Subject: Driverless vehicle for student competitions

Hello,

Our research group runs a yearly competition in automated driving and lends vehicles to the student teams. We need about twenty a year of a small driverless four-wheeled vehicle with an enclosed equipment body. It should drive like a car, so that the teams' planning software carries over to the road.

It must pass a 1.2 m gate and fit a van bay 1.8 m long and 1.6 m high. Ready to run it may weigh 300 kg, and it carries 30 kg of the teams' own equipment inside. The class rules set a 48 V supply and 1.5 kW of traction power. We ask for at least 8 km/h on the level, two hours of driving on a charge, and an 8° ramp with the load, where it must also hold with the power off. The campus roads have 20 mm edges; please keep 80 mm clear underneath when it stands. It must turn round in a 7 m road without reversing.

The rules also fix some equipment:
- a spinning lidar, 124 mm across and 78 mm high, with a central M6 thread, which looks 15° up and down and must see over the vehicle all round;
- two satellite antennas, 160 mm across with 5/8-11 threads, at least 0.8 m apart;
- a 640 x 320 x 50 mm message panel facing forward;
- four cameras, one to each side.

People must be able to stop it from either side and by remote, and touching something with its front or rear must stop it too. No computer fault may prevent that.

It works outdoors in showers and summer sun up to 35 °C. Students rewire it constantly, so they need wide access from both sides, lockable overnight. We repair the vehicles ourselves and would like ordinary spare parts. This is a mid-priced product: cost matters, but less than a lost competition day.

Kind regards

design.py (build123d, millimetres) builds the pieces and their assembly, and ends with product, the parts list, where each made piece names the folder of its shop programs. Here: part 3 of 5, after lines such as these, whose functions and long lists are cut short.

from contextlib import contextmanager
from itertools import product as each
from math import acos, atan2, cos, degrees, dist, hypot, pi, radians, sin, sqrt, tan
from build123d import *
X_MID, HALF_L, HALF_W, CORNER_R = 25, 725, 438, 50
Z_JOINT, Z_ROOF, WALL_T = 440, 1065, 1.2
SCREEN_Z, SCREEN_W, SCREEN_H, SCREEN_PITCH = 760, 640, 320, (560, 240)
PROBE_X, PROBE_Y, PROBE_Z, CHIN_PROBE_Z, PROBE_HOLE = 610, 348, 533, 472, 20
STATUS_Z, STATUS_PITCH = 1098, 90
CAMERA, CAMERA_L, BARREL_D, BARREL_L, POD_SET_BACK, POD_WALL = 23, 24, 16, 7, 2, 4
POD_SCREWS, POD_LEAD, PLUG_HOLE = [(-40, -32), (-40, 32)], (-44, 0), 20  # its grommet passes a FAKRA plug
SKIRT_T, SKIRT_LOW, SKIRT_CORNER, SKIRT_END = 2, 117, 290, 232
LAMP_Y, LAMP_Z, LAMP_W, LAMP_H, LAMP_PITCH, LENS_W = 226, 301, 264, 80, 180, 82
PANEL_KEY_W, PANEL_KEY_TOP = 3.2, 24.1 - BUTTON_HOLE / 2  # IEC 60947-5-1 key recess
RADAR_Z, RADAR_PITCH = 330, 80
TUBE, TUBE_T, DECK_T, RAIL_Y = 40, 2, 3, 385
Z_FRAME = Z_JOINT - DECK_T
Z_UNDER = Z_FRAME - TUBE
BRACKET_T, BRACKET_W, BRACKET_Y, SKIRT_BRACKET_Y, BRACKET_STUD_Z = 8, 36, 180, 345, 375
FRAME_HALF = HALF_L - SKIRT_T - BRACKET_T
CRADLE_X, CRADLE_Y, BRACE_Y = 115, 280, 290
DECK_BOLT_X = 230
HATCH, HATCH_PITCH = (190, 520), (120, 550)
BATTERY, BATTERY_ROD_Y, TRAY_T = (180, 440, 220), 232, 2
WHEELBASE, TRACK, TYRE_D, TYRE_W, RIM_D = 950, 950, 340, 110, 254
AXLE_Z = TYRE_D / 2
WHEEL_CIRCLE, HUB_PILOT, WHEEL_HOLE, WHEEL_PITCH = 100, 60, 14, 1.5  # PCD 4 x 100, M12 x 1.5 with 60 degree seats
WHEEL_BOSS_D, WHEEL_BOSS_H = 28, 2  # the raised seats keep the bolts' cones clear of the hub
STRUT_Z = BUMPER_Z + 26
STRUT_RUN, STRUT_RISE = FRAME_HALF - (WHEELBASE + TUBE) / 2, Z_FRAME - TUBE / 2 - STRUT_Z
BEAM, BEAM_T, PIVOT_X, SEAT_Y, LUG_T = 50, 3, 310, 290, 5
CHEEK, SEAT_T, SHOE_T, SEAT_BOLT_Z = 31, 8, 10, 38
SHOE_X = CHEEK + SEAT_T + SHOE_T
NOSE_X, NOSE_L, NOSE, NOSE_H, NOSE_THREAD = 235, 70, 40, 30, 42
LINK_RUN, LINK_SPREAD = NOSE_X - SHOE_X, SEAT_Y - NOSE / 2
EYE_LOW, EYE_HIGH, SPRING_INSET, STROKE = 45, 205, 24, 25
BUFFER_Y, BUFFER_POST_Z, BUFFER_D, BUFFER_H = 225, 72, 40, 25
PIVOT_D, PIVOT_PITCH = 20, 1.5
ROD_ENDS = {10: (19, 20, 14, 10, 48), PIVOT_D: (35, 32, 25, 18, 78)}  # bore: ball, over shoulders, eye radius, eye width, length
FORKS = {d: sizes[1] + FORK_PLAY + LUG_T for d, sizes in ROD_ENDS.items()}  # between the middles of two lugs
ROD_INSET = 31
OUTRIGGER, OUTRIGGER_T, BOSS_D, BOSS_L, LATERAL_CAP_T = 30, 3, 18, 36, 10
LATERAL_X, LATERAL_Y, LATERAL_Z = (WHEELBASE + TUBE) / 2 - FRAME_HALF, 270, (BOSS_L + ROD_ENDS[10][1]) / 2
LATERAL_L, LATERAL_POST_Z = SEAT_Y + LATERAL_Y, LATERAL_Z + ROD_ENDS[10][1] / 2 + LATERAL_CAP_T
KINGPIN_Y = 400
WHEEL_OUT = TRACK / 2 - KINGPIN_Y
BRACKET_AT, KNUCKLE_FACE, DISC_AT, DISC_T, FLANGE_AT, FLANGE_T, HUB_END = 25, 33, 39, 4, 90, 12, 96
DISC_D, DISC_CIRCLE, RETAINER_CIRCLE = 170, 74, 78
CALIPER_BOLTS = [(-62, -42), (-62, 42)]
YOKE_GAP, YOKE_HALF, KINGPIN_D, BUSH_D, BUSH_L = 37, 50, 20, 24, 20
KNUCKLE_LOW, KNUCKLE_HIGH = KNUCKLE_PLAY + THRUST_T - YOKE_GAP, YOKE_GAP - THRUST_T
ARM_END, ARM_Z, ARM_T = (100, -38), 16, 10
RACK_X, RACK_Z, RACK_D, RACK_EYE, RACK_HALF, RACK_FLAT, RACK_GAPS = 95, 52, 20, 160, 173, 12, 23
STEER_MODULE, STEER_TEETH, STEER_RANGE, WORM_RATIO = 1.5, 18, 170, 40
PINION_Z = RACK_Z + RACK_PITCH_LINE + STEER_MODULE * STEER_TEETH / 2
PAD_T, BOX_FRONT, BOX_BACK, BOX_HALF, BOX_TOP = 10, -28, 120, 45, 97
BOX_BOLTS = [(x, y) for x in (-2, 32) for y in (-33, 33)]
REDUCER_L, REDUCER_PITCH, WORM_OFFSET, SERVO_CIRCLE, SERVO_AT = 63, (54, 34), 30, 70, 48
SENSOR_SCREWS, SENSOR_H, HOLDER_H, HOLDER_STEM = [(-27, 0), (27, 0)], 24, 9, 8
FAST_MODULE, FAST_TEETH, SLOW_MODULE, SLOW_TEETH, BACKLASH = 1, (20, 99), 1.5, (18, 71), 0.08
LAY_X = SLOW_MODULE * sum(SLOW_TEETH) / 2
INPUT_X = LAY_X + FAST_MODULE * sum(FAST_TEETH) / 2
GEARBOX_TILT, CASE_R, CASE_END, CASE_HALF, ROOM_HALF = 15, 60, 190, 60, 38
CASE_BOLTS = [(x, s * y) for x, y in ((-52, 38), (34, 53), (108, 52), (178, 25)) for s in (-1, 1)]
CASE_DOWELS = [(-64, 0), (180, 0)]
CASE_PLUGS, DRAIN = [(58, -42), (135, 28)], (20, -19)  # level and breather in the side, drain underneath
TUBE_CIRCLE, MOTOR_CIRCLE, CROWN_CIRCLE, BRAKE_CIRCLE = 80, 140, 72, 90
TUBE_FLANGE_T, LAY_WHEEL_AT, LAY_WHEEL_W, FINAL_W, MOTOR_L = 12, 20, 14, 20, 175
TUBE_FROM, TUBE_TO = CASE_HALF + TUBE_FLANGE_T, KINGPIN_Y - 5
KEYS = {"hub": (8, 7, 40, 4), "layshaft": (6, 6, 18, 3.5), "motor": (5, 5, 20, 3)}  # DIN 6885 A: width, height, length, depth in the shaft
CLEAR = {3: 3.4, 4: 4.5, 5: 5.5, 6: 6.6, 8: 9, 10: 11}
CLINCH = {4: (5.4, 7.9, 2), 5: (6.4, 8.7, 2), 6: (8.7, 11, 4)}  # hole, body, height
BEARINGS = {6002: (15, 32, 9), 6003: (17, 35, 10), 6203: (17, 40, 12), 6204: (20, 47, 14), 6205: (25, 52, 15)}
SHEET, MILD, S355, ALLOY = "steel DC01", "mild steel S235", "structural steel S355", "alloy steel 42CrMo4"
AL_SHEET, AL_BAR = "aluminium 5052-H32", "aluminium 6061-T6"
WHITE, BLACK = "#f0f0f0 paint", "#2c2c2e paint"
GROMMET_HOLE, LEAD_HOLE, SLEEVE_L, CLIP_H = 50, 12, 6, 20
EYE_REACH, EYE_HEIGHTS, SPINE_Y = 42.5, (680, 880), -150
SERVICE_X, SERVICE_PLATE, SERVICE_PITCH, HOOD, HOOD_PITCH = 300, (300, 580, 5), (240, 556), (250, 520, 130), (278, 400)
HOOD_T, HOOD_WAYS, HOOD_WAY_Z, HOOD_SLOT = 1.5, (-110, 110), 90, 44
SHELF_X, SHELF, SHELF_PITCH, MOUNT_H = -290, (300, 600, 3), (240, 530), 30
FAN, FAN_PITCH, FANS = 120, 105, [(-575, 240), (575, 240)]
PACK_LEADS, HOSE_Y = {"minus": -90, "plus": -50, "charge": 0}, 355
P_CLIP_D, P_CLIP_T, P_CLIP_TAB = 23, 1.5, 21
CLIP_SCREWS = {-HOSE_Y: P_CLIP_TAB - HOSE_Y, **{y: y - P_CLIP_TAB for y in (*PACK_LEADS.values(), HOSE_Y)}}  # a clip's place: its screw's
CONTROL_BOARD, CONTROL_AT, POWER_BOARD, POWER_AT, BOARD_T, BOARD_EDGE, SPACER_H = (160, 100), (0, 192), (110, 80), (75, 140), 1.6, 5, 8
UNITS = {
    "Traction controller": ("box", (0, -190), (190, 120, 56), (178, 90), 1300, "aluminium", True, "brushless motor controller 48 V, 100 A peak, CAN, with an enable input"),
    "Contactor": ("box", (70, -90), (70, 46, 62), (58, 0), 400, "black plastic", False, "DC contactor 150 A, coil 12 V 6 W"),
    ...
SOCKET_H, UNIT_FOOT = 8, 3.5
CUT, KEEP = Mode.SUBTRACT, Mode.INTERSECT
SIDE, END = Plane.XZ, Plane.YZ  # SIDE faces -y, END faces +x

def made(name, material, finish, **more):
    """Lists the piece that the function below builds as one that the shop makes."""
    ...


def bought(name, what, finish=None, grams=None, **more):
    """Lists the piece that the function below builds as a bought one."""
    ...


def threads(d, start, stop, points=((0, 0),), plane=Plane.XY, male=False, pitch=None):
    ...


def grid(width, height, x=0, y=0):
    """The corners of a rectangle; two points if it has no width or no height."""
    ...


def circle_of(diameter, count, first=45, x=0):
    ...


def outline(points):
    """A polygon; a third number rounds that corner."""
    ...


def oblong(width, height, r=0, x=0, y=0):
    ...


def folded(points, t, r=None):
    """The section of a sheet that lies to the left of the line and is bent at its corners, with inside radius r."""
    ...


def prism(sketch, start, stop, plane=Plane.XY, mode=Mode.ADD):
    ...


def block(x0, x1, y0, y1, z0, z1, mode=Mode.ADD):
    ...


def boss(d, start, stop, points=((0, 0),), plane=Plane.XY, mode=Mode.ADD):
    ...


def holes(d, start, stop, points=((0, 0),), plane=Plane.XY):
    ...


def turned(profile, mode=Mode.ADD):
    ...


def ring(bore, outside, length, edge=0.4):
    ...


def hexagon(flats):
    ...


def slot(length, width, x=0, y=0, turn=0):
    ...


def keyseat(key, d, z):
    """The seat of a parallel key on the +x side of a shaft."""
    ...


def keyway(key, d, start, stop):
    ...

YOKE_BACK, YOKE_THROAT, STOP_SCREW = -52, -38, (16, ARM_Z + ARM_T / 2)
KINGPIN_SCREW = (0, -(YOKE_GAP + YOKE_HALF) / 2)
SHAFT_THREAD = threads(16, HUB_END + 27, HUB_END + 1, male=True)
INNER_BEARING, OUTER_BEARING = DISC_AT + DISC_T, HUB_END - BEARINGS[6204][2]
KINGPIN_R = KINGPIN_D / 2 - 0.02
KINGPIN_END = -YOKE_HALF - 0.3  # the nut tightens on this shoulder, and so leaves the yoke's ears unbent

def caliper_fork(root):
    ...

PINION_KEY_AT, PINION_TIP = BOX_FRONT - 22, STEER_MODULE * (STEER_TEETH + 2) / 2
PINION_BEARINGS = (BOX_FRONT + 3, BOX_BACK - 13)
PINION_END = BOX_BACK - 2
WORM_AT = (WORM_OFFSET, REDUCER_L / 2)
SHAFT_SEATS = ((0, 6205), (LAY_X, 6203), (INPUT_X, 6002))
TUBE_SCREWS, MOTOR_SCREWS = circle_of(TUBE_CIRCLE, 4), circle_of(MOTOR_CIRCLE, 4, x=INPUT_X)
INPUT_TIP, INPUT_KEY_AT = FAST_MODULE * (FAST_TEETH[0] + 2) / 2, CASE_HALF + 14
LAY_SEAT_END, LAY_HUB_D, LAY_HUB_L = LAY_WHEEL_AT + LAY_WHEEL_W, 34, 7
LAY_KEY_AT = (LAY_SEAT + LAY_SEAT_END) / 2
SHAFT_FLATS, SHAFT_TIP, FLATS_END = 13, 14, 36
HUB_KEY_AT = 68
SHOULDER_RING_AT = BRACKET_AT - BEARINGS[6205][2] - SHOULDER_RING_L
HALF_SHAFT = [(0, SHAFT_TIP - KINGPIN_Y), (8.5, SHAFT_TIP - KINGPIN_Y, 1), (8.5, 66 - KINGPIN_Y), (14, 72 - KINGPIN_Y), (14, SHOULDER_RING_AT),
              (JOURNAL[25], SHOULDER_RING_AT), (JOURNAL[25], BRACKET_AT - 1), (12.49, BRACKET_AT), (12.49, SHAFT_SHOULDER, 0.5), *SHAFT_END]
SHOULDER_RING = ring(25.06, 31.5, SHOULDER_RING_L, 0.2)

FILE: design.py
@made("Half shaft", ALLOY, "steel", threads=SHAFT_THREAD)
def make_half_shaft():
    with BuildPart() as p:
        turned(HALF_SHAFT)
        keyseat("hub", 25, HUB_KEY_AT)
        for s in (-1, 1):
            block(s * SHAFT_FLATS / 2, s * 10, -10, 10, -KINGPIN_Y, FLATS_END - KINGPIN_Y, CUT)
    return p.part


@made("Shoulder ring", ALLOY, "steel")
def make_shoulder_ring():  # gives the wheel bearing the abutment of 30.6 that a 6205 asks
    with BuildPart() as p:
        turned(SHOULDER_RING)
    return p.part


@made("Axle tube", S355, BLACK)
def make_axle_tube():
    with BuildPart() as p:
        boss(BEAM, 0, TUBE_TO - TUBE_FROM)
        holes(BEAM - 2 * BEAM_T, 0, TUBE_TO - TUBE_FROM)
    return p.part


PILOT_R = BEAM / 2 - BEAM_T - 0.15
TUBE_FLANGE = [(15, -4, 0.5), (22.97, -4, 0.5), (22.97, 0), (49, 0, 0.5), (49, TUBE_FLANGE_T, 0.5), (PILOT_R, TUBE_FLANGE_T), (PILOT_R, TUBE_FLANGE_T + 6, 0.5),
               (14.5, TUBE_FLANGE_T + 6, 0.5), (14.5, 3), (15, 3)]


@made("Tube flange", S355, BLACK)
def make_tube_flange():
    with BuildPart() as p:
        turned(TUBE_FLANGE)
        holes(CLEAR[8], 0, TUBE_FLANGE_T, TUBE_SCREWS)
    return p.part


BEARING_HOUSING = [(18, -11, 0.5), (PILOT_R, -11, 0.5), (PILOT_R, -5), (31, -5, 1), (31, BRACKET_AT - 8), (46, BRACKET_AT - 8, 0.5), (46, BRACKET_AT, 0.5),
                   (26, BRACKET_AT, 0.5), (26, BRACKET_AT - 15), (23, BRACKET_AT - 15), (23, BRACKET_AT - 17), (18, BRACKET_AT - 17)]


@made("Bearing housing", S355, BLACK)
def make_bearing_housing():
    with BuildPart() as p:
        turned(BEARING_HOUSING)
        holes(CLEAR[6], BRACKET_AT - 8, BRACKET_AT, circle_of(RETAINER_CIRCLE, 4))
    return p.part


@made("Rear caliper bracket", S355, BLACK, threads=threads(8, BRACKET_T, 0, CALIPER_BOLTS) + threads(6, BRACKET_T, 0, circle_of(RETAINER_CIRCLE, 4)))
def make_rear_caliper_bracket():  # it also retains the wheel bearing
    with BuildPart() as p:
        caliper_fork(-10)
        boss(94, 0, BRACKET_T)
        holes(46, 0, BRACKET_T)
        holes(8, 0, BRACKET_T, CALIPER_BOLTS)
        holes(6, 0, BRACKET_T, circle_of(RETAINER_CIRCLE, 4))
    return p.part


TRACTION = "brushless motor 48 V 1.5 kW, 3000 rpm, 4.8 N m, hollow shaft, Hall sensors and encoder"


@bought("Traction motor", TRACTION, "aluminium", 4600, material="aluminium", threads=threads(5, MOTOR_L, MOTOR_L - 12, circle_of(BRAKE_CIRCLE, 3, 30)))
def make_traction_motor():
    with BuildPart() as p:
        prism(oblong(118, 118, 10), 0, 12)
        boss(59.9, -2.5, 0)
        boss(102, 12, MOTOR_L)
        with BuildSketch(Plane.XY.offset(24)):
            with PolarLocations(54, 24, 7.5):
                Rectangle(10, 3)
        extrude(amount=MOTOR_L - 40)
        block(-26, 26, 48, 80, 100, 156)  # terminal box
        holes(CLEAR[8], 0, 12, circle_of(MOTOR_CIRCLE, 4))
        holes(25.1, -3, MOTOR_L)
        holes(60.6, 34.9, 145.1)
        holes(5, MOTOR_L - 12, MOTOR_L, circle_of(BRAKE_CIRCLE, 3, 30))
    return p.part


@bought("Traction rotor", TRACTION, "steel", 2200, material="steel")
def make_traction_rotor():
    with BuildPart() as p:
        boss(25, 0, MOTOR_L)
        boss(60, 35, 145)
        prism(hexagon(14), MOTOR_L, MOTOR_L + 16)
        holes(14, 0, 30)
        keyway("motor", 14, 0, 30)
    return p.part


PARKING = "spring-applied holding brake, size 08, 12 V 25 W, 12 N m, with hand release"


@bought("Parking brake", PARKING, "black paint", 1400, material="steel")
def make_parking_brake():
    with BuildPart() as p:
        turned([(14, 0), (52.5, 0), (52.5, 40, 3), (0, 40), (0, 18), (14, 18), (14, 12.1), (35.1, 12.1), (35.1, 3.9), (14, 3.9)])
        holes(CLEAR[5], 0, 40, circle_of(BRAKE_CIRCLE, 3, 30))
        block(-4, 4, 45, 75, 24, 28)  # hand release
    return p.part


@bought("Parking brake disc", PARKING, "steel", 100, material="steel")
def make_parking_brake_disc():
    with BuildPart() as p:
        boss(70, 4, 12)
        prism(hexagon(14.04), 4, 12, mode=CUT)
    return p.part


# ---------------------------------------------------------------- hubs, brakes and wheels
def hub_outside(waist):
    return [(29.9, DISC_AT, 0.5), (29.9, INNER_BEARING), (44, INNER_BEARING, 0.5), (44, INNER_BEARING + 10), (waist / 2, INNER_BEARING + 10), (waist / 2, FLANGE_AT - FLANGE_T),
            (61, FLANGE_AT - FLANGE_T, 0.5), (61, FLANGE_AT, 0.5), (HUB_PILOT / 2 - 0.05, FLANGE_AT), (HUB_PILOT / 2 - 0.05, HUB_END, 1)]


HUB_SEAT = {size: (BEARINGS[size][1] - 0.014) / 2 for size in (6204, 6205)}  # radii, M7
OUTER_SEAT, BEARING_GAP = OUTER_BEARING - 0.2, OUTER_BEARING - INNER_BEARING - BEARINGS[6205][2]  # the spacer places the outer bearing
FRONT_HUB = [(HUB_SEAT[6205], DISC_AT, 0.5), *hub_outside(62), (HUB_SEAT[6204], HUB_END, 0.5), (HUB_SEAT[6204], OUTER_SEAT), (21, OUTER_SEAT),
             (21, INNER_BEARING + 15), (HUB_SEAT[6205], INNER_BEARING + 15)]
REAR_HUB = [(12.5, DISC_AT, 0.5), *hub_outside(46), (12.5, HUB_END, 0.5)]
HUB_SPACER = ring(25.1, 31, DISC_AT - BRACKET_AT, 0.3)
BEARING_SPACER = [(12.55, 0, 0.3), (15.5, 0, 0.3), (15.5, BEARING_GAP, 2), (10.05, BEARING_GAP, 0.3), (10.05, BEARING_GAP - 3), (12.55, BEARING_GAP - 3)]
WHEEL_BOLTS, DISC_SCREWS = circle_of(WHEEL_CIRCLE, 4), circle_of(DISC_CIRCLE, 4, 0)
HUB_THREADS = threads(12, FLANGE_AT, FLANGE_AT - FLANGE_T, WHEEL_BOLTS, pitch=WHEEL_PITCH) + threads(6, INNER_BEARING, INNER_BEARING + 10, DISC_SCREWS)


def hub(profile):
    turned(profile)
    holes(12, FLANGE_AT - FLANGE_T, FLANGE_AT, WHEEL_BOLTS)
    holes(6, INNER_BEARING, INNER_BEARING + 10, DISC_SCREWS)


@made("Front hub", "steel C45", "blackened steel", threads=HUB_THREADS)
def make_front_hub():
    with BuildPart() as p:
        hub(FRONT_HUB)
    return p.part


@made("Rear hub", "steel C45", "blackened steel", threads=HUB_THREADS)
def make_rear_hub():
    with BuildPart() as p:
        hub(REAR_HUB)
        keyway("hub", 25, BRACKET_AT, HUB_END)
    return p.part


@made("Hub spacer", "steel C45", "steel")
def make_hub_spacer():
    with BuildPart() as p:
        turned(HUB_SPACER)
    return p.part


@made("Bearing spacer", "steel C45", "steel")
def make_bearing_spacer():  # takes the spindle nut's pull from one inner ring to the other
    with BuildPart() as p:
        turned(BEARING_SPACER)
    return p.part


@made("Brake disc", "stainless steel 420", "stainless steel")
def make_brake_disc():
    with BuildPart() as p:
        boss(DISC_D, 0, DISC_T)
        holes(60, 0, DISC_T)
        holes(CLEAR[6], 0, DISC_T, DISC_SCREWS)
        holes(18, 0, DISC_T, circle_of(110, 12, 15))
    return p.part


@bought("Caliper", "hydraulic brake caliper, 25 mm pistons, with pads, M10 x 1 port", "black paint", 380, material="aluminium")
def make_caliper():
    with BuildPart() as p:
        prism(outline([(-64, -28, 4), (-64, 28, 4), (-102, 28, 14), (-102, -28, 14)]), BRACKET_AT - 8, DISC_AT + 24)
        prism(outline([(-53, -52, 8), (-53, 52, 8), (-72, 52, 8), (-88, 20), (-88, -20), (-72, -52, 8)]), BRACKET_AT - 8, BRACKET_AT)
        holes(DISC_D + 4, DISC_AT - 0.3, DISC_AT + DISC_T + 0.3)
        holes(CLEAR[8], 0, BRACKET_AT, CALIPER_BOLTS)
        boss(12, BRACKET_AT - 16, BRACKET_AT, [(-82, 0)])
    return p.part


WHEEL = "wheel 340 x 110: smooth rubber tyre on a 10 inch steel rim, PCD 4 x 100, raised 60 degree seats"
RIM_BORE, SEAT_SLOPE = RIM_D - 5, tan(radians(30))


@bought("Tyre", WHEEL, "#303032 rubber", 3000, material="rubber NR")
def make_tyre():
    r, half = TYRE_D / 2, TYRE_W / 2
    with BuildPart() as p:
        revolve(Plane.XZ * outline([(RIM_D / 2, -half), (r, -half, 8), (r, half, 8), (RIM_D / 2, half)]), Axis.Z)
    return p.part


@bought("Rim", WHEEL, BLACK, 2000, material="steel")
def make_rim():
    r, half, web = RIM_BORE / 2, TYRE_W / 2 - 3, FLANGE_AT - WHEEL_OUT
    with BuildPart() as p:
        turned([(HUB_PILOT / 2, web), (r, web), (r, -half), (RIM_D / 2, -half), (RIM_D / 2, half), (r, half), (r, half - 18), (r + 1.3, half - 18),
                (r + 1.3, half - 26), (r, half - 26), (r, web + 4), (HUB_PILOT / 2, web + 4)])
        boss(WHEEL_BOSS_D, web + 4, web + 4 + WHEEL_BOSS_H, WHEEL_BOLTS)
        holes(WHEEL_HOLE, web, web + WHEEL_BOSS_H, WHEEL_BOLTS)
        with Locations(*[(*q, web + WHEEL_BOSS_H + 2) for q in WHEEL_BOLTS]):
            Cone(WHEEL_HOLE / 2, WHEEL_HOLE / 2 + 4 * SEAT_SLOPE, 4, mode=CUT)
    return p.part


@bought("Wheel bolt", "wheel bolt M12 x 1.5 x 16, 60 degree cone, 17 mm hexagon, class 10.9", "zinc steel", 45, material="steel",
        threads=threads(12, 0, -16, male=True, pitch=WHEEL_PITCH))
def make_wheel_bolt():
    collar = WHEEL_HOLE / 2 + 7 * SEAT_SLOPE
    with BuildPart() as p:
        turned([(0, -16), (6, -16, 1), (6, 0), (WHEEL_HOLE / 2, 0), (collar, 7), (collar, 8), (0, 8)])
        prism(hexagon(17), 8, 18)
    return p.part


@made("Wheel cover", "PA12", "#303032 plastic")
def make_wheel_cover():
    r = RIM_BORE / 2
    barb = outline([(r - 1, -24), (r + 0.8, -19.6), (r + 0.8, -18.8), (r - 1, -17)])
    with BuildPart() as p:
        turned([(0, 0), (r - 5, 0), (r - 2.2, -3), (r - 2.2, -24), (r - 0.3, -24, 0.6), (r - 0.3, 0), (RIM_D / 2 - 0.3, 0), (RIM_D / 2 - 0.3, 3), (0, 3)])
        for k in range(3):  # barbs on the springy collar, ramped both ways, each behind a notch for a lever
            revolve(Plane.XZ.rotated((0, 0, 120 * k)) * barb, Axis.Z, 8)
            revolve(Plane.XZ.rotated((0, 0, 120 * k + 1)) * oblong(3, 3, 0, r + 1.5), Axis.Z, 6, mode=CUT)
    return p.part


# ---------------------------------------------------------------- electrics
def unit_screws(name):
    """Where a unit's screws stand on what carries it; on the deck the units lie across the vehicle."""
    where, at, _, pitch = UNITS[name][:4]
    return grid(*(pitch[::-1] if where == "deck" else pitch), *at)


def screws_on(where):
    return [q for name, unit in UNITS.items() if unit[0] == where for q in unit_screws(name)]


def board_holes(size, at=(0, 0)):
    """At the corners, and half way along a long board."""
    length, width = (side - 2 * BOARD_EDGE for side in size)
    return grid(length, width, *at) + (grid(0, width, *at) if length > 120 else [])


FAN_SCREWS = [q for at in FANS for q in grid(FAN_PITCH, FAN_PITCH, *at)]
DECK_NUTS = {4: screws_on("deck") + FAN_SCREWS, 6: grid(*HATCH_PITCH) + grid(*SERVICE_PITCH, SERVICE_X) + grid(*SHELF_PITCH, SHELF_X)}
SERVICE_TAPS = {4: screws_on("box") + grid(*HOOD_PITCH), 3: board_holes(CONTROL_BOARD, CONTROL_AT)}


@made("Service plate", AL_SHEET, "aluminium", threads=[t for d, points in SERVICE_TAPS.items() for t in threads(d, SERVICE_PLATE[2], 0, points)])
def make_service_plate():
    length, width, t = SERVICE_PLATE
    with BuildPart() as p:
        prism(oblong(length, width, 8), 0, t)
        holes(CLEAR[6], 0, t, grid(*SERVICE_PITCH))
        for d, points in SERVICE_TAPS.items():
            holes(d, 0, t, points)
    return p.part


@made("Service hood", AL_SHEET, "grey paint")
def make_service_hood():
    x, y, z, t = HOOD[0] / 2, HOOD[1] / 2, HOOD[2], HOOD_T
    with BuildPart() as p:
        prism(folded([(-x - 24, 0), (-x, 0), (-x, z), (x, z), (x, 0), (x + 24, 0)], t), 1.5 * t - y, y - 1.5 * t, SIDE)
        prism(folded([(-y, 0.5), (-y, z), (y, z), (y, 0.5)], t), 1.5 * t - x, x - 1.5 * t, END)
        holes(CLEAR[4], 0, t, grid(*HOOD_PITCH))
        holes(GROMMET_HOLE, x, x + t, [(w, HOOD_WAY_Z) for w in HOOD_WAYS], END)
        holes(GROMMET_HOLE, -y - t, -y, [(0, HOOD_WAY_Z)], SIDE)
        for w in HOOD_WAYS:  # slots: the hood lifts off, and the grommets stay on their looms
            block(x - t, x + 25, w - HOOD_SLOT / 2, w + HOOD_SLOT / 2, 0, HOOD_WAY_Z, CUT)
        block(-HOOD_SLOT / 2, HOOD_SLOT / 2, y, y + t, 0, HOOD_WAY_Z, CUT)
    return p.part


@made("Shelf", AL_SHEET, "aluminium")
def make_shelf():
    x, y, t = SHELF[0] / 2, SHELF[1] / 2, SHELF[2]
    with BuildPart() as p:
        prism(folded([(-y, 25), (-y, 0), (y, 0), (y, 25)], t, 4), -x, x, END)
        holes(CLEAR[6], 0, t, grid(*SHELF_PITCH))
        holes(CLINCH[4][0], 0, t, screws_on("shelf"))
        holes(4.2, 0, t, board_holes(POWER_BOARD, POWER_AT))
    return p.part


def bare_board(size):
    with BuildPart() as p:
        prism(oblong(*size), 0, BOARD_T)
        holes(3.2, 0, BOARD_T, board_holes(size))
    return p.part


@made("Control board", "FR4", "green plastic")
def make_control_board():
    return bare_board(CONTROL_BOARD)


@made("Power board", "FR4", "green plastic")
def make_power_board():
    return bare_board(POWER_BOARD)


for unit_name, (_, _, _, _, unit_grams, unit_finish, _, unit_what) in UNITS.items():
    bought(unit_name, unit_what, unit_finish, unit_grams, material="PA6-GF30" if "plastic" in unit_finish else "aluminium")


def make_unit(name):  # a bought unit on its foot plate, with its row of sockets on top
    _, _, (length, width, height), pitch, _, _, finned, what = UNITS[name]
    with BuildPart() as p:
        prism(oblong(length, width, 3), 0, UNIT_FOOT)
        prism(oblong(length - 26, width, 3), UNIT_FOOT, height)
        if finned:
            with Locations(*[(0, s * y, height) for y in range(16, width // 2 - 4, 8) for s in (-1, 1)]):
                Box(length, 5, 16, mode=CUT)
        prism(oblong(length - 32, 18, 2), height, height + SOCKET_H)
        if "reservoir" in what:
            prism(oblong(70, 28, 8, 0, -27), height, height + 44)
            boss(24, height + 44, height + 54, [(0, -27)])
        holes(CLEAR[4], 0, UNIT_FOOT, grid(*pitch))
    return p.part


@bought("Board spacer", "hexagon spacer M3 x 8, male and female", "brass", 2, material="brass", threads=threads(3, 0, -4.5, male=True) + threads(3, SPACER_H, 2))
def make_board_spacer():
    with BuildPart() as p:
        prism(hexagon(5.5), 0, SPACER_H)
        boss(3, -4.5, 0)
        holes(3, 2, SPACER_H)
    return p.part


@bought("Standoff", "STANDOFF M3x10")
def make_standoff():
    with BuildPart() as p:
        boss(4.2, 0, 10)
        holes(3, 0, 10)
    return p.part


@bought("Rubber mount", "rubber mount 25 x 30, M6 stud and socket", "black rubber", 30, material="rubber NR",
        threads=threads(6, 0, -10, male=True) + threads(6, MOUNT_H, MOUNT_H - 9))
def make_rubber_mount():
    with BuildPart() as p:
        boss(25, 0, MOUNT_H)
        boss(6, -10, 0)
        holes(6, MOUNT_H - 9, MOUNT_H)
    return p.part


def make_grommet(t, hole=GROMMET_HOLE, wall=4, lip=1.5):
    r = hole / 2
    with BuildPart() as p:
        turned([(r - wall, -t - 2), (r + lip, -t - 2, 1), (r + lip, -t), (r, -t), (r, 0), (r + lip, 0), (r + lip, 2, 1), (r - wall, 2)])
    return p.part


@bought("Lead grommet", "grommet 20 x 15 for 1.2 mm sheet", "black rubber", 1, material="rubber EPDM")
def make_lead_grommet():
    return make_grommet(WALL_T, PLUG_HOLE, 2.5, 1)


@made("Loom eye", SHEET, WHITE)
def make_loom_eye():
    with BuildPart() as p:
        boss(66, -WALL_T, 0)
        block(0, EYE_REACH, -33, 33, -WALL_T, 0)
        holes(GROMMET_HOLE, -WALL_T, 0)
    return p.part


@bought("Cable clip", "adhesive tie mount 28 x 28 with a releasable tie", "black plastic", 3, material="PA6")
def make_cable_clip():  # its tie is drawn tight round the loom
    with BuildPart() as p:
        prism(oblong(28, 28, 3), 0, 3.5)
        boss(35, -2.4, 2.4, [(0, CLIP_H)], END)
        holes(32.6, -3, 3, [(0, CLIP_H)], END)
    return p.part


@bought("P-clip", "rubber-lined P-clip DIN 3016, 20 x 12", "zinc steel", 10, material="steel")
def make_p_clip():  # each lead and hose lies in a sleeve that fills it
    with BuildPart() as p:
        block(-6, 6, -2, P_CLIP_TAB + 6, 0, P_CLIP_T)
        boss(P_CLIP_D - 0.2, -6, 6, [(0, P_CLIP_D / 2)], END)
        holes(P_CLIP_D - 2 * P_CLIP_T, -6, 6, [(0, P_CLIP_D / 2)], END)
        holes(CLEAR[4], 0, P_CLIP_T, [(0, P_CLIP_TAB)])
    return p.part


@bought("Fan", "fan 120 x 25, 12 V 3 W, with filter and guard", "black plastic", 170, material="PBT-GF30")
def make_fan():
    with BuildPart() as p:
        prism(oblong(FAN, FAN, 6), 0, 25)
        holes(FAN - 6, 0, 25)
        boss(44, 2, 25)
        with Locations((0, 0, 24)), GridLocations(1, 8, 1, 13):
            Box(FAN - 2, 2, 2)
        with Locations((0, 0, 12)), PolarLocations(37, 7):
            Box(36, 24, 1.5, rotation=(35, 0, 0))
        holes(CLEAR[4], 0, 25, grid(FAN_PITCH, FAN_PITCH))
    return p.part


PACK_PLUS = (60, -25)


@bought("Battery", "LiFePO4 pack 48 V 40 Ah with protection, thermistor, management board and two recessed handles", "light grey paint", 20000, material="steel",
        threads=threads(8, BATTERY[2], BATTERY[2] - 14, [PACK_PLUS]))
def make_battery():
    with BuildPart() as p:
        prism(oblong(*BATTERY[:2], 6), 0, BATTERY[2])
        prism(oblong(40, 30, 3, PACK_PLUS[0], PACK_LEADS["minus"]), BATTERY[2], BATTERY[2] + 20)
        holes(8, BATTERY[2] - 14, BATTERY[2], [PACK_PLUS])
        for s in (-1, 1):
            block(-55, 55, s * (BATTERY[1] / 2 - 60), s * BATTERY[1] / 2, BATTERY[2] - 50, BATTERY[2], CUT)
            boss(16, -55, 55, [(s * (BATTERY[1] / 2 - 10), BATTERY[2] - 10)], END)
    return p.part


@bought("Terminal fuses", "battery terminal fuse block 58 V, 125 A and 15 A", "red plastic", 140, material="PA6-GF30")
def make_terminal_fuses():
    with BuildPart() as p:
        prism(oblong(40, 76, 3), 0, 20)
        holes(CLEAR[8], 0, 20)
        holes(16, 5, 20)
    return p.part

@bought("Camera", "vehicle camera 1920 x 1080, 190 degree lens, 23 mm, M16 x 1 barrel, coaxial lead with a FAKRA plug, 12 V 1.5 W", "black plastic", 45,
        material="aluminium", threads=threads(BARREL_D, BARREL_L, 0, male=True, pitch=1))
def make_camera():  # its lens stands proud of housing and wall
    with BuildPart() as p:
        prism(oblong(CAMERA, CAMERA, 2), -CAMERA_L, 0)
        boss(BARREL_D, 0, BARREL_L)
        with Locations((0, 0, BARREL_L - 3.5)):
            Sphere(7.5)
    return p.part


@bought("Lens ring", "slotted ring nut M16 x 1, 21 x 3", "black anodised aluminium", 1, material="aluminium", threads=threads(BARREL_D, 0, 3, pitch=1))
def make_lens_ring():
    with BuildPart() as p:
        turned([(BARREL_D / 2, 0), (10.5, 0), (10.5, 3, 1), (BARREL_D / 2, 3)])
        block(-11, 11, -0.75, 0.75, 2, 3, CUT)
    return p.part


@bought("Probe", "ultrasonic probe 40 kHz in a rubber sleeve, for a 20 mm hole", "black rubber", 15, material="TPE")
def make_probe():
    with BuildPart() as p:
        turned([(0, -22), (PROBE_HOLE / 2 + 0.2, -22, 1), (PROBE_HOLE / 2 + 0.2, 0), (12, 0), (12, 2.5, 1), (8, 2.5), (8, 2), (0, 2)])
    return p.part


PANEL_THREAD = threads(22, 0, -14, male=True, pitch=1)
PANEL_BODY = [(0, -42), (10, -42, 1), (10, -14), (11, -14), (11, 0)]


@bought("Stop button", "emergency stop button 22 mm, 32 mm head, normally closed, 24 V 5 A", "#c8203c plastic", 45, material="PC", threads=PANEL_THREAD)
def make_stop_button():
    with BuildPart() as p:
        turned([*PANEL_BODY, (13, 0), (13, 4, 1), (8, 4), (8, 13), (16, 13), (16, 19, 1), (10, 22), (0, 23)])
    return p.part


@bought("Isolator", "rotary battery isolator 48 V 100 A, 22 mm", "chrome", 120, material="zinc", threads=PANEL_THREAD)
def make_isolator():
    with BuildPart() as p:
        turned([*PANEL_BODY, (21, 0), (21, 5, 2), (13, 5), (13, 9, 1), (0, 9)])
        prism(slot(32, 8), 9, 19)
        block(0.2 - PANEL_KEY_W / 2, PANEL_KEY_W / 2 - 0.2, 0, PANEL_KEY_TOP - 0.4, 0.3 - SKIRT_T, 0)  # its key takes the switching torque
    return p.part


@bought("Charging socket", "charging socket 60 V 15 A with cap, 22 mm", "chrome", 50, material="zinc", threads=PANEL_THREAD)
def make_charging_socket():
    with BuildPart() as p:
        turned([*PANEL_BODY, (14, 0), (14, 3, 1), (12, 3), (12, 10, 2), (0, 10)])
    return p.part


@bought("Panel nut", "panel nut M22 x 1", "zinc steel", 8, material="brass", threads=threads(22, 0, 4, pitch=1))
def make_panel_nut():
    with BuildPart() as p:
        prism(hexagon(27), 0, 4)
        holes(22, 0, 4)
    return p.part


def faced_unit(width, height, depth, r, d, screws, reach):
    """A flat unit whose back, at z = 0, has tapped holes and the moulded sleeve of its lead."""
    with BuildPart() as p:
        prism(oblong(width, height, r), 0, depth)
        chamfer(p.edges().group_by(Axis.Z)[-1], 1.5)
        holes(d, 0, reach, screws)
        boss(LEAD_HOLE - 1, -SLEEVE_L, 0)
    return p.part


def lens(width, rise):
    with BuildPart() as p:
        prism(oblong(width - 1, LAMP_H - 14, 6), 0, rise)
        fillet(p.edges().group_by(Axis.Z)[-1], 3)
    return p.part


TAIL_LAMP, HEADLAMP, LAMP_DEPTH = "LED tail lamp 12 V 6 W: indicator, stop and reversing", "LED headlamp 12 V 12 W", 15
LAMP_THREADS = threads(5, 0, 11, grid(LAMP_PITCH, 0))


@bought("Tail lamp", TAIL_LAMP, "black plastic", 220, material="ABS", threads=LAMP_THREADS)
def make_tail_lamp():
    return faced_unit(LAMP_W, LAMP_H, LAMP_DEPTH, 10, 5, grid(LAMP_PITCH, 0), 11)


@bought("Indicator lens", TAIL_LAMP, "#e8cf30 plastic", 20, material="acrylic")
def make_indicator_lens():
    return lens(LENS_W, 4)


@bought("Stop lens", TAIL_LAMP, "#d80f30 plastic", 25, material="acrylic")
def make_stop_lens():
    with BuildPart() as p:
        add(lens(LENS_W, 4))
        turned([(0, 4), (29, 4), (27, 7), (16, 9), (0, 9.5)])
    return p.part


@bought("Reversing lens", TAIL_LAMP, "white plastic", 20, material="acrylic")
def make_reversing_lens():
    return lens(LENS_W, 4)


@bought("Headlamp", HEADLAMP, "black plastic", 260, material="ABS", threads=LAMP_THREADS)
def make_headlamp():
    return make_tail_lamp()


@bought("Headlamp lens", HEADLAMP, "white plastic", 60, material="PC")
def make_headlamp_lens():
    return lens(3 * LENS_W, 4)


@bought("Radar", "radar 77 GHz, CAN, 12 V 5 W", "black plastic", 300, material="PBT-GF30", threads=threads(5, 0, 11, grid(RADAR_PITCH, 0)))
def make_radar():
    return faced_unit(130, 86, 30, 8, 5, grid(RADAR_PITCH, 0), 11)


@bought("Message display", "outdoor LED display panel 640 x 320, 12 V 30 W", "black plastic", 2200, material="PC-ABS", threads=threads(5, 0, 11, grid(*SCREEN_PITCH)))
def make_message_display():
    return faced_unit(SCREEN_W, SCREEN_H, 50, 4, 5, grid(*SCREEN_PITCH), 11)


@bought("Status display", "LED status display 120 x 30, red, 12 V 1 W", "#300c10 plastic", 40, material="PC", threads=threads(4, 0, 7, grid(STATUS_PITCH, 0)))
def make_status_display():
    return faced_unit(120, 30, 8, 3, 4, grid(STATUS_PITCH, 0), 7)


# ---------------------------------------------------------------- assembly: each copy's place, body, joins and way in
UP, DOWN, PX, NX, PY, NY = (0, 0, 1), (0, 0, -1), (1, 0, 0), (-1, 0, 0), (0, 1, 0), (0, -1, 0)
PLACES, BODIES, JOINS, ORDER = {}, {"frame": []}, [], []
JOINTS, LOOPS, COUPLES, STOPS, SPRINGS, BENDS, DRIVES, WHEELS = [], [], [], [], [], [], [], []
BENCH = [{"frame": Location(), "body": "frame", "steps": ORDER}]
MIDDLE = Pos(X_MID, 0, 0)
ENDS = {"rear": MIDDLE, "front": MIDDLE * Rot(0, 0, 180)}
AXLES = {end: place * Pos(WHEELBASE / 2, 0, AXLE_Z) * Rot(0, 0, 180) for end, place in ENDS.items()}


def at(x=0, y=0, z=0, up=UP, ahead=None):
    """A place whose z axis is up and whose x axis is ahead."""
    return Plane((x, y, z), x_dir=ahead or (PY if abs(up[0]) > 0.9 else PX), z_dir=up).location


def point(x=0, y=0, z=0):
    return [round(v, 4) for v in (BENCH[-1]["frame"] * Pos(x, y, z)).position]


def heading(way, place=Location()):
    frame = BENCH[-1]["frame"] * place
    return [round(v, 6) for v in (frame * Pos(*way)).position - frame.position]


@contextmanager
def within(place=Location(), body=None):
    """What follows is placed in this frame, on this body."""
    BENCH.append({**BENCH[-1], "frame": BENCH[-1]["frame"] * place, "body": body or BENCH[-1]["body"]})
    yield
    BENCH.pop()


def way_in(way, travel):
    """way: a heading, or a list of moves from the place outward."""
    return {"path": [heading(move) for move in way]} if isinstance(way, list) else {"from": heading(way), "travel": travel}


@contextmanager
def group(name, way=UP, travel=200, body=None):
    """What follows is built aside, then put in as one."""
    with within(body=body):
        steps = BENCH[-1]["steps"] = []
        yield
    BENCH[-1]["steps"] += [{"group": name, "steps": steps}, {"put": ["@" + name], **way_in(way, travel)}]


def put(piece, place=Location(), way=None, travel=60, body=None, together=False, **joins):
    """One copy, which comes from way, or along its own z; together: in the step before. Other words are its joins."""
    bench = BENCH[-1]
    PLACES.setdefault(piece, []).append(bench["frame"] * place)
    copy = f"{piece}-{len(PLACES[piece])}"
    BODIES.setdefault(body or bench["body"], []).append(copy)
    if together:
        bench["steps"][-1]["put"].append(copy)
    else:
        bench["steps"].append({"put": [copy], **way_in(way or tuple(Plane(place).z_dir), travel)})
    JOINS.extend([copy, other, how] for how, others in joins.items() for other in ([others] if isinstance(others, str) else others))
    return copy


def pattern(piece, points, z=0, up=UP, travel=40, singly=False, **joins):
    """Copies that go in side by side, in one step or singly."""
    return [put(piece, at(*q, z, up), travel=travel, together=k > 0 and not singly, **joins) for k, q in enumerate(points)]


def bearing(size, place, inner, outer, way=None, travel=60, shaft=(), hub=()):
    """The ring that turns is pressed on its shaft or into its hub; the other is a sliding fit."""
    put(f"Bearing {size} inner", place, way, travel, inner, press=shaft)
    put(f"Bearing {size} outer", place, body=outer, together=True, press=hub)


def joint(name, kind, on, where=(0, 0, 0), axis=UP, **more):
    JOINTS.append({"name": name, "type": kind, "on": on, "moves": name, "at": point(*where), "axis": heading(axis), **more})


def hand(end, s):
    """The vehicle's side that lies at s * y in an axle's frame."""
    return f"{end} {'left' if (s < 0) == (end == 'front') else 'right'}"


def link_rod(name, piece, ends, axis, bodies, way):
    """A rod with its lock nuts and rod ends, whose balls are bolted to the two bodies."""
    a, b = (Vector(e) for e in ends)
    along = (b - a).normalized()
    with group(name, way, 80, name):
        put(piece, at(*a, tuple(along), axis))
        for end, inward, body in zip((a, b), (along, -along), bodies):
            put("Thin nut M10", at(*(end + inward * ROD_INSET), tuple(-inward), axis))
            put("Rod end", at(*end, axis, tuple(inward)), tuple(-inward))
            put("Rod end ball", at(*end, axis, tuple(inward)), body=body, together=True)


def build_frame():
    z, rails = Z_FRAME - TUBE / 2, []
    with within(MIDDLE):
        rails.append(put("Frame rail", at(0, -RAIL_Y, z, PX, UP), UP))
        stations = (CRADLE_X, WHEELBASE / 2, FRAME_HALF - TUBE / 2)
        members = {end: [put("Cross member", at(s * x, 0, z, PY), UP, weld=rails[0]) for x in stations] for end, s in (("rear", 1), ("front", -1))}
        rails.append(put("Frame rail", at(0, RAIL_Y, z, PX, UP), PY, weld=members["rear"] + members["front"]))
    for end, place in ENDS.items():
        inner, over_axle, outer = members[end]
        with within(place):
            hangers = [put("Cradle hanger", at(CRADLE_X, s * CRADLE_Y, Z_UNDER, DOWN), weld=inner) for s in (-1, 1)]
            beam = put("Cradle beam", at(CRADLE_X, 0, AXLE_Z, PY, DOWN), DOWN, weld=hangers)
            for s in (-1, 1):
                bracket = put("Bumper bracket", at(FRAME_HALF, s * BRACKET_Y, 0, PX), weld=outer)
                strut = at(FRAME_HALF, s * BRACKET_Y, STRUT_Z, (-STRUT_RUN, 0, STRUT_RISE), (STRUT_RISE, 0, STRUT_RUN))
                put("Bumper strut", strut, DOWN, weld=[bracket, over_axle])
                put("Skirt bracket", at(FRAME_HALF, s * SKIRT_BRACKET_Y, 0, PX), weld=outer)
        with within(AXLES[end]):
            for s in (-1, 1):
                put("Pivot lug", at(PIVOT_X, s * FORKS[PIVOT_D] / 2, 0, PY), NX, weld=beam)
                for t in (-1, 1):
                    put("Damper lug", at(0, s * SEAT_Y + t * FORKS[10] / 2, EYE_HIGH, PY, UP), DOWN, weld=over_axle)
                post = put("Buffer post", at(0, s * BUFFER_Y, BUFFER_POST_Z), DOWN, weld=over_axle)
                put("Post cap", at(0, s * BUFFER_Y, BUFFER_POST_Z), DOWN, weld=post)
            post = put("Lateral post", at(LATERAL_X, LATERAL_Y, LATERAL_POST_Z), DOWN, weld=outer)
            put("Lateral post cap", at(LATERAL_X, LATERAL_Y, LATERAL_POST_Z), DOWN, weld=post)
    with within(MIDDLE):
        tray = put("Battery tray", at(0, 0, AXLE_Z - TUBE / 2), DOWN, weld=["Cradle beam-1", "Cradle beam-2"])
        pattern("Clinch nut M6", grid(0, 2 * BATTERY_ROD_Y), AXLE_Z - TUBE / 2, DOWN, press=tray)
        for rail, y in zip(rails, (-RAIL_Y, RAIL_Y)):
            pattern("Rivet nut", grid(2 * DECK_BOLT_X, 0, 0, y), Z_FRAME, crimp=rail)
        for k, x in enumerate((CRADLE_X, -CRADLE_X), 1):
            pattern("Rivet nut", grid(0, 2 * BRACE_Y, x), AXLE_Z - TUBE / 2, DOWN, crimp=f"Cradle beam-{k}")
    for end in ENDS:
        with within(AXLES[end]):
            buffers = pattern("Bump stop", grid(0, 2 * BUFFER_Y), BUFFER_POST_Z - 8, DOWN)  # they take the last 11 of the bump
            BENDS.extend([buffer, f"Axle tube-{k}" if end == "rear" else "Front beam-1"] for k, buffer in enumerate(buffers, 1))


def clip_frame():
    """Under the cross members: the brake hoses along both sides, and the battery's leads to the tail."""
    for x, (y, screw) in each((CRADLE_X, WHEELBASE / 2, -CRADLE_X, -WHEELBASE / 2), CLIP_SCREWS.items()):
        if x > 0 or abs(y) == HOSE_Y:
            put("P-clip", at(x, y, Z_UNDER, DOWN, PX if screw < y else NX), travel=10)
            put("Tapping screw 4.2x13", at(x, screw, Z_UNDER - P_CLIP_T, DOWN), [(0, 0, -15), (60, 0, 0), (0, 0, 100)])


def weld_seat(cheek, beam, s):
    cheeks = [put(cheek, at(0, s * (SEAT_Y + t * FORKS[10] / 2), 0, NY), (0, s, 0), 140, weld=beam) for t in (-1, 1)]
    put("Axle seat", at(CHEEK, s * SEAT_Y, 0, PX), weld=cheeks)
    if s < 0:
        outrigger = put("Outrigger", at(LATERAL_X, -SEAT_Y, 0, PX, UP), NX, weld=cheeks)
        put("Lateral rod boss", at(LATERAL_X, -SEAT_Y, -BOSS_L / 2), weld=outrigger)


def build_wishbone(end):
    with group(f"{end} wishbone", PX):
        nose = put("Link nose", at(NOSE_X, 0, 0, PX))
        for s in (-1, 1):
            link = put("Trailing link", at(SHOE_X, s * SEAT_Y, 0, (LINK_RUN, -s * LINK_SPREAD, 0), (LINK_SPREAD, s * LINK_RUN, 0)), (0, s, 0), weld=nose)
            put("Link shoe", at(SHOE_X, s * SEAT_Y, 0, PX), NX, weld=link)
        put("Thin nut M20", at(NOSE_X + NOSE_L / 2, 0, 0, PX))
        put("Pivot end", at(PIVOT_X, 0, 0, PY, NX), PX)
        put("Pivot ball", at(PIVOT_X, 0, 0, PY, NX), body="frame", together=True)
    with within(at(CHEEK, 0, 0, NX)):
        pattern("Cap screw M10x20", grid(2 * SEAT_Y, 2 * SEAT_BOLT_Z))


def build_hub(name, piece, carrier, shaft=None):
    """Hub, disc, nut and caliper, in the wheel end's frame; shaft: the spindle that a free hub runs on."""
    with group(f"{name} hub", UP, 120, f"{name} wheel"):
        hub_copy = put(piece)
        put("Brake disc", at(z=DISC_AT), DOWN)
        pattern("Button screw M6x12", DISC_SCREWS, DISC_AT, DOWN)
        if shaft:
            bearing(6205, at(z=INNER_BEARING), carrier, f"{name} wheel", DOWN, hub=hub_copy)
            put("Bearing spacer", at(z=OUTER_BEARING - BEARING_GAP), body=carrier)
            bearing(6204, at(z=OUTER_BEARING), carrier, f"{name} wheel", UP, hub=hub_copy)
    with within(body=carrier if shaft else f"{name} wheel"):
        put("Washer M16" if shaft else "Heavy washer M16", at(z=HUB_END))
        put("Lock nut M16", at(z=HUB_END + (3 if shaft else 6)))
    with within(body=carrier):
        put("Caliper", way=NX)
        pattern("Cap screw M8x16", CALIPER_BOLTS, BRACKET_AT - 8, DOWN, 20)
    JOINTS.append({"name": f"{name} wheel", "type": "hinge", "on": carrier, "moves": f"{name} wheel", "at": point(z=WHEEL_OUT), "axis": NY})


def wheel_end(s):
    return at(0, s * KINGPIN_Y, 0, (0, s, 0))


REDUCER_FRAME = at(BOX_FRONT, 0, PINION_Z, NX, NY)
WORM_FRAME = at(0, *WORM_AT, PX, DOWN)


def build_steering_gear():
    with group("steering gear"):
        housing = put("Steering housing")
        bushes = [put("Rack bush", at(RACK_X, s * BOX_HALF, RACK_Z, (0, s, 0)), press=housing) for s in (-1, 1)]
        rack = put("Rack", at(RACK_X, 0, RACK_Z, UP, PY), PY, 220, "rack")
        with within(at(0, 0, PINION_Z, PX, DOWN)):
            with group("steering pinion", DOWN, 180, "steering"):
                pinion = put("Steering pinion")
                holder = put("Magnet holder", at(z=PINION_END), glue=pinion)
                put("Sensor magnet", at(z=PINION_END + HOLDER_H - 3), glue=holder)
            for z, way in zip(PINION_BEARINGS, (DOWN, UP)):
                bearing(6003, at(z=z), "steering", "front axle", way, shaft=pinion)
            put("Motor key", at(7 - KEYS["motor"][3], 0, PINION_KEY_AT, PX, UP), body="steering")
            joint("steering", "hinge", "front axle", range=[-STEER_RANGE, STEER_RANGE])
        with within(at(BOX_BACK, 0, PINION_Z, PX)):
            put("Angle sensor")
            pattern("Cap screw M4x12", SENSOR_SCREWS, 4)
        with within(REDUCER_FRAME):
            put("Reducer case")
            wheel = put("Reducer wheel", Rot(0, 0, -90), body="steering", together=True)
            worm = put("Reducer worm", WORM_FRAME, body="steering rotor", together=True)
            pattern("Cap screw M6x75", grid(*REDUCER_PITCH), REDUCER_L, travel=90)
            with within(WORM_FRAME * Pos(0, 0, SERVO_AT)):
                motor = [put("Steering motor"), put("Steering rotor", body="steering rotor", together=True)]
                pattern("Cap screw M5x16", circle_of(SERVO_CIRCLE, 4), 8)
                joint("steering rotor", "hinge", "front axle")
        for s, bush in zip((-1, 1), bushes):
            with within(at(RACK_X, s * BOX_HALF, RACK_Z, (0, s, 0))), group(f"{hand('front', s)} boot", travel=140):
                put("Boot clip", at(z=2), DOWN, clamp=put("Rack boot", press=bush))
    pattern("Cap screw M8x70", BOX_BOLTS, BOX_TOP, travel=80)
    joint("rack", "slide", "front axle", (RACK_X, 0, RACK_Z), PY)
    COUPLES.append({"follows": "rack", "drive": "steering", "ratio": radians(STEER_MODULE * STEER_TEETH / 2), "between": [rack, pinion]})
    COUPLES.append({"follows": "steering rotor", "drive": "steering", "ratio": WORM_RATIO, "between": [worm, wheel], "unit": True})
    DRIVES.append({"joint": "steering", "by": motor, "rated": 15, "peak": 27, "speed": 320})  # 0.64 N m x 40 x 0.6; the driver limits peak and speed


def build_front_axle():
    beam = put("Front beam", at(up=PY))
    put("Steering pad", at(z=BEAM / 2), weld=beam)
    for s in (-1, 1):
        weld_seat("Front axle cheek", beam, s)
        put("Yoke", at(0, s * KINGPIN_Y, 0, UP, (s, 0, 0)), (0, s, 0), weld=beam)
    for s in (-1, 1):
        name, y = hand("front", s), s * KINGPIN_Y
        body = f"{name} knuckle"
        with within(at(STOP_SCREW[0], y + s * YOKE_THROAT, STOP_SCREW[1], (0, s, 0))):  # the arm meets it 1.5 degrees past full lock
            put("Thin nut M8")
            put("Cap screw M8x16", at(z=5.8))
        with group(body, (0, s, 0), 100, body):
            knuckle = put("Knuckle", at(0, y, 0, UP, (s, 0, 0)))
            put("Steering arm", at(0, y, ARM_Z + ARM_T / 2, (0, 0, s)), PX, weld=knuckle)
            put("Front caliper bracket", wheel_end(s) * Pos(0, 0, BRACKET_AT), NX, weld=knuckle)
            spindle = put("Spindle", wheel_end(s), weld=knuckle)
            for z, t in ((KNUCKLE_HIGH, 1), (KNUCKLE_LOW, -1)):
                put("Kingpin bush", at(0, y, z, (0, 0, t)), press=knuckle)
                put("Kingpin seal", at(0, y, (z + t * YOKE_GAP) / 2, (0, 0, t)))
            put("Grease nipple", at(20 * s, y, 0, (s, 0, 0)), travel=20)
        put("Kingpin", at(0, y), travel=130)
        put("Heavy washer M12", at(0, y, KINGPIN_END, DOWN))
        put("Lock nut M12", at(0, y, KINGPIN_END - 6, DOWN))
        put("Set screw M6x12", at(s * (KINGPIN_R + 12), y, KINGPIN_SCREW[1], (s, 0, 0)))
        joint(body, "hinge", "front axle", (0, y, 0))
        with within(wheel_end(s)):
            build_hub(name, "Front hub", body, spindle)
    build_wishbone("front")
    build_steering_gear()
    z, half = ARM_Z + ARM_T + ROD_ENDS[10][1] / 2, ROD_ENDS[10][1] / 2
    for s in (-1, 1):
        rod, knuckle = f"{hand('front', s)} tie rod", f"{hand('front', s)} knuckle"
        inner, outer = (RACK_X, s * RACK_EYE, z), (ARM_END[0], s * (KINGPIN_Y + ARM_END[1]), z)
        link_rod(rod, "Tie rod", (inner, outer), UP, ("rack", knuckle), PX)
        for end, way, t, body in ((inner, -1, RACK_FLAT, "rack"), (outer, 1, ARM_T, knuckle)):
            with within(at(*end, (0, 0, way)), body):
                put("Cap screw M10x45", at(z=half))
                put("Lock nut M10", at(0, 0, -half - t, DOWN))
        joint(rod, "hinge", "rack", inner)
        LOOPS.append({"between": [rod, knuckle], "at": point(*outer), "axis": UP})


GEARBOX_FRAME = at(up=PY, ahead=(-cos(radians(GEARBOX_TILT)), 0, sin(radians(GEARBOX_TILT))))
LAY_TURN = 180 / SLOW_TEETH[0]  # the shafts stand with tooth in gap
INPUT_TURN = 180 + (180 - LAY_TURN * FAST_TEETH[1] % 360) / FAST_TEETH[0]


def build_gearbox():
    bodies = ("differential", "layshaft", "traction rotor")
    case = put("Gearbox case")
    pattern("Dowel 6x20", CASE_DOWELS, 10, DOWN, press=case)
    input_place = Pos(INPUT_X, 0, 0) * Rot(0, 0, INPUT_TURN)

    def press_bearings(k, shaft):
        for s in (-1, 1):
            bearing(SHAFT_SEATS[k][1], at(0, 0, s * ROOM_HALF, (0, 0, s)), bodies[k], "rear axle", shaft=shaft)

    with group("gear train", DOWN, 160):  # the wheels overlap the bearings, so the three shafts go in meshed
        with within(Pos(LAY_X, 0, 0) * Rot(0, 0, LAY_TURN)), group("layshaft", body="layshaft"):
            layshaft = put("Layshaft")
            put("Layshaft key", at(10 - KEYS["layshaft"][3], 0, LAY_KEY_AT, PX, UP))
            lay_wheel = put("Layshaft wheel", at(z=LAY_WHEEL_AT))
            put("Layshaft spacer", at(z=LAY_SEAT_END))
            press_bearings(1, layshaft)
        with within(input_place), group("input shaft", NX, body="traction rotor"):
            input_shaft = put("Input shaft")
            press_bearings(2, input_shaft)
        with group("differential", NX, body="differential"):
            carrier = put("Differential case")
            sides = {hand("rear", s): put("Side gear", GEARBOX_FRAME.inverse() * at(up=(0, s, 0)), body=f"{hand('rear', s)} wheel", together=True) for s in (-1, 1)}
            final_wheel = put("Final wheel", at(z=-FINAL_W / 2), travel=80)
            pattern("Cap screw M6x30", circle_of(CROWN_CIRCLE, 6, 0), FINAL_W / 2)
            press_bearings(0, carrier)
    put("Gearbox cover", way=DOWN, travel=80)  # this joint and both tube flanges close on a film of flange sealant
    pattern("Cap screw M6x75", CASE_BOLTS, -CASE_HALF, DOWN, 90)
    put("Drain plug", at(DRAIN[0], -CASE_R, DRAIN[1], NY))
    for piece, where in zip(("Level plug", "Breather"), CASE_PLUGS):
        put(piece, at(*where, -CASE_HALF, DOWN))
    put("Oil seal 15x26", at(INPUT_X, 0, CASE_HALF - 10.5), press=case)
    put("Motor key", input_place * at(7 - KEYS["motor"][3], 0, INPUT_KEY_AT, PX, UP), body="traction rotor")
    for (x, _), body in zip(SHAFT_SEATS, bodies):
        joint(body, "hinge", "rear axle", (x, 0, 0))
    COUPLES.extend({"follows": f"{name} wheel", "drive": "differential", "ratio": 1, "between": [gear, carrier], "unit": True} for name, gear in sides.items())
    COUPLES.append({"follows": "layshaft", "drive": "differential", "ratio": -SLOW_TEETH[1] / SLOW_TEETH[0], "between": [layshaft, final_wheel]})
    COUPLES.append({"follows": "traction rotor", "drive": "layshaft", "ratio": -FAST_TEETH[1] / FAST_TEETH[0], "between": [input_shaft, lay_wheel]})


def build_rear_axle():
    with within(GEARBOX_FRAME):
        build_gearbox()
    for s in (-1, 1):
        name, flange_place = hand("rear", s), GEARBOX_FRAME * at(0, 0, s * CASE_HALF, (0, 0, s))
        wheel = f"{name} wheel"
        with group(f"{name} tube", (0, s, 0)):
            tube = put("Axle tube", at(0, s * TUBE_FROM, 0, (0, s, 0)))
            weld_seat("Rear axle cheek", tube, s)
            flange = put("Tube flange", flange_place, (0, -s, 0), weld=tube)
            housing = put("Bearing housing", wheel_end(s), weld=tube)
            put("Oil seal 17x30", flange_place * Pos(0, 0, -4), (0, -s, 0), press=flange)
        with within(flange_place):
            pattern("Cap screw M8x25", TUBE_SCREWS, TUBE_FLANGE_T, singly=True)
        with within(wheel_end(s)):
            with group(f"{name} half shaft", travel=450, body=wheel):
                shaft = put("Half shaft")
                put("Shoulder ring", at(z=SHOULDER_RING_AT), travel=130)
                bearing(6205, at(z=BRACKET_AT - 15), wheel, "rear axle", travel=130, shaft=shaft)
            put("Rear caliper bracket", at(z=BRACKET_AT), travel=120)
            pattern("Cap screw M6x16", circle_of(RETAINER_CIRCLE, 4), BRACKET_AT - 8, DOWN, 20, singly=True)
            put("Hub spacer", at(z=BRACKET_AT), travel=110, body=wheel)
            put("Hub key", at(12.5 - KEYS["hub"][3], 0, HUB_KEY_AT, PX, UP), body=wheel)
            build_hub(name, "Rear hub", "rear axle")
    build_wishbone("rear")
    with within(GEARBOX_FRAME * Pos(INPUT_X, 0, CASE_HALF)):
        motor = [put("Traction motor", travel=35), put("Traction rotor", Rot(0, 0, INPUT_TURN), body="traction rotor", together=True)]
        pattern("Cap screw M8x25", circle_of(MOTOR_CIRCLE, 4), 12, singly=True)
        put("Parking brake", at(z=MOTOR_L), travel=25)
        put("Parking brake disc", at(z=MOTOR_L) * Rot(0, 0, INPUT_TURN), body="traction rotor", together=True)
        pattern("Cap screw M5x50", circle_of(BRAKE_CIRCLE, 3, 30), MOTOR_L + 40, travel=55)
    # 4.8 N m x 19.5 x 0.95, and 9.8 km/h; a 10 degree ramp asks 88 with the payload; the controller limits the peak
    DRIVES.append({"joint": "differential", "by": motor, "rated": 89, "peak": 172, "speed": 920, "brake": True})


def through_bolt(d, length, x, y, z, s):
    half = (FORKS[d] + LUG_T) / 2
    from_inboard = [(0, s * (length + 2), 0), (-100, 0, 0), (0, 0, -300)]
    put(f"Cap screw M{d}x{length}", at(x, y + s * half, z, (0, s, 0)), from_inboard if s * y < 0 else None, length + 2)
    put(f"Lock nut M{d}", at(x, y - s * half, z, (0, -s, 0)), travel=length - 2 * half + 1)


def hang_axle(end):
    axle, rod = f"{end} axle", f"{end} lateral rod"
    joint(axle, "ball", "frame", (PIVOT_X, 0, 0), PX, range={"tilt": [-2.7, 2.7], "lean": [-4.7, 4.7], "turn": [-5, 5]})  # yaw, heave, roll
    with group(axle, DOWN, 250, axle):
        build_front_axle() if end == "front" else build_rear_axle()
    through_bolt(PIVOT_D, 70, PIVOT_X, 0, 0, 1)
    ends = (LATERAL_X, LATERAL_Y, LATERAL_Z), (LATERAL_X, -SEAT_Y, LATERAL_Z)
    link_rod(rod, "Lateral rod", ends, UP, ("frame", axle), NX)
    for (x, y, z), s, length, body in zip(ends, (-1, 1), (30, 45), ("frame", axle)):
        put(f"Cap screw M10x{length}", at(x, y, z + s * ROD_ENDS[10][1] / 2, (0, 0, s)), body=body)
    joint(rod, "ball", "frame", ends[0], PY)
    LOOPS.append({"between": [rod, axle], "at": point(*ends[1]), "axis": UP, "type": "ball"})
    for s in (-1, 1):
        top, damper, y = f"{hand(end, s)} damper top", f"{hand(end, s)} damper", s * SEAT_Y
        low, high = at(0, y, EYE_LOW, PY, UP), at(0, y, EYE_HIGH, PY, DOWN)
        with group(damper, [(-42, 0, 0), (0, 15 * s, 0), (-60, 0, 0)], body=damper):
            pair = [put("Damper body", low), put("Damper rod", high, body=top, together=True)]
            put("Damper ball", low, body=axle, together=True)
            put("Damper ball", high, body="frame", together=True)
            spring = put("Road spring", at(0, y, EYE_LOW + SPRING_INSET), DOWN, 160)
            put("Spring collar", at(0, y, EYE_LOW + SPRING_INSET), DOWN)
        for z, body in ((EYE_LOW, axle), (EYE_HIGH, "frame")):
            with within(body=body):
                through_bolt(10, 45, 0, y, z, -s if body == "front axle" else s)
        joint(top, "ball", "frame", (0, y, EYE_HIGH))
        joint(damper, "slide", top, (0, y, EYE_HIGH), range=[-STROKE, STROKE])
        STOPS.extend({"joint": damper, "at": stop, "between": pair} for stop in (-STROKE, STROKE))
        LOOPS.append({"between": [damper, axle], "at": point(0, y, EYE_LOW), "axis": PY, "type": "ball"})
        SPRINGS.append({"copy": spring, "from": [damper, point(0, y, EYE_LOW + SPRING_INSET)], "to": [top, point(0, y, EYE_HIGH - SPRING_INSET)]})


def fit_wheels(end):
    for s in (-1, 1):
        wheel = f"{hand(end, s)} wheel"
        with within(wheel_end(s), wheel):
            rim = put("Rim", at(z=WHEEL_OUT), travel=130)
            WHEELS.append([wheel, put("Tyre", at(z=WHEEL_OUT), together=True)])
            pattern("Wheel bolt", WHEEL_BOLTS, FLANGE_AT + WHEEL_BOSS_H)
            put("Wheel cover", at(z=WHEEL_OUT + TYRE_W / 2 - 3), snap=rim)


def panel_fitting(piece, where, t):
    put(piece, at(*where))
    put("Panel nut", at(*where, -t, DOWN), travel=90)
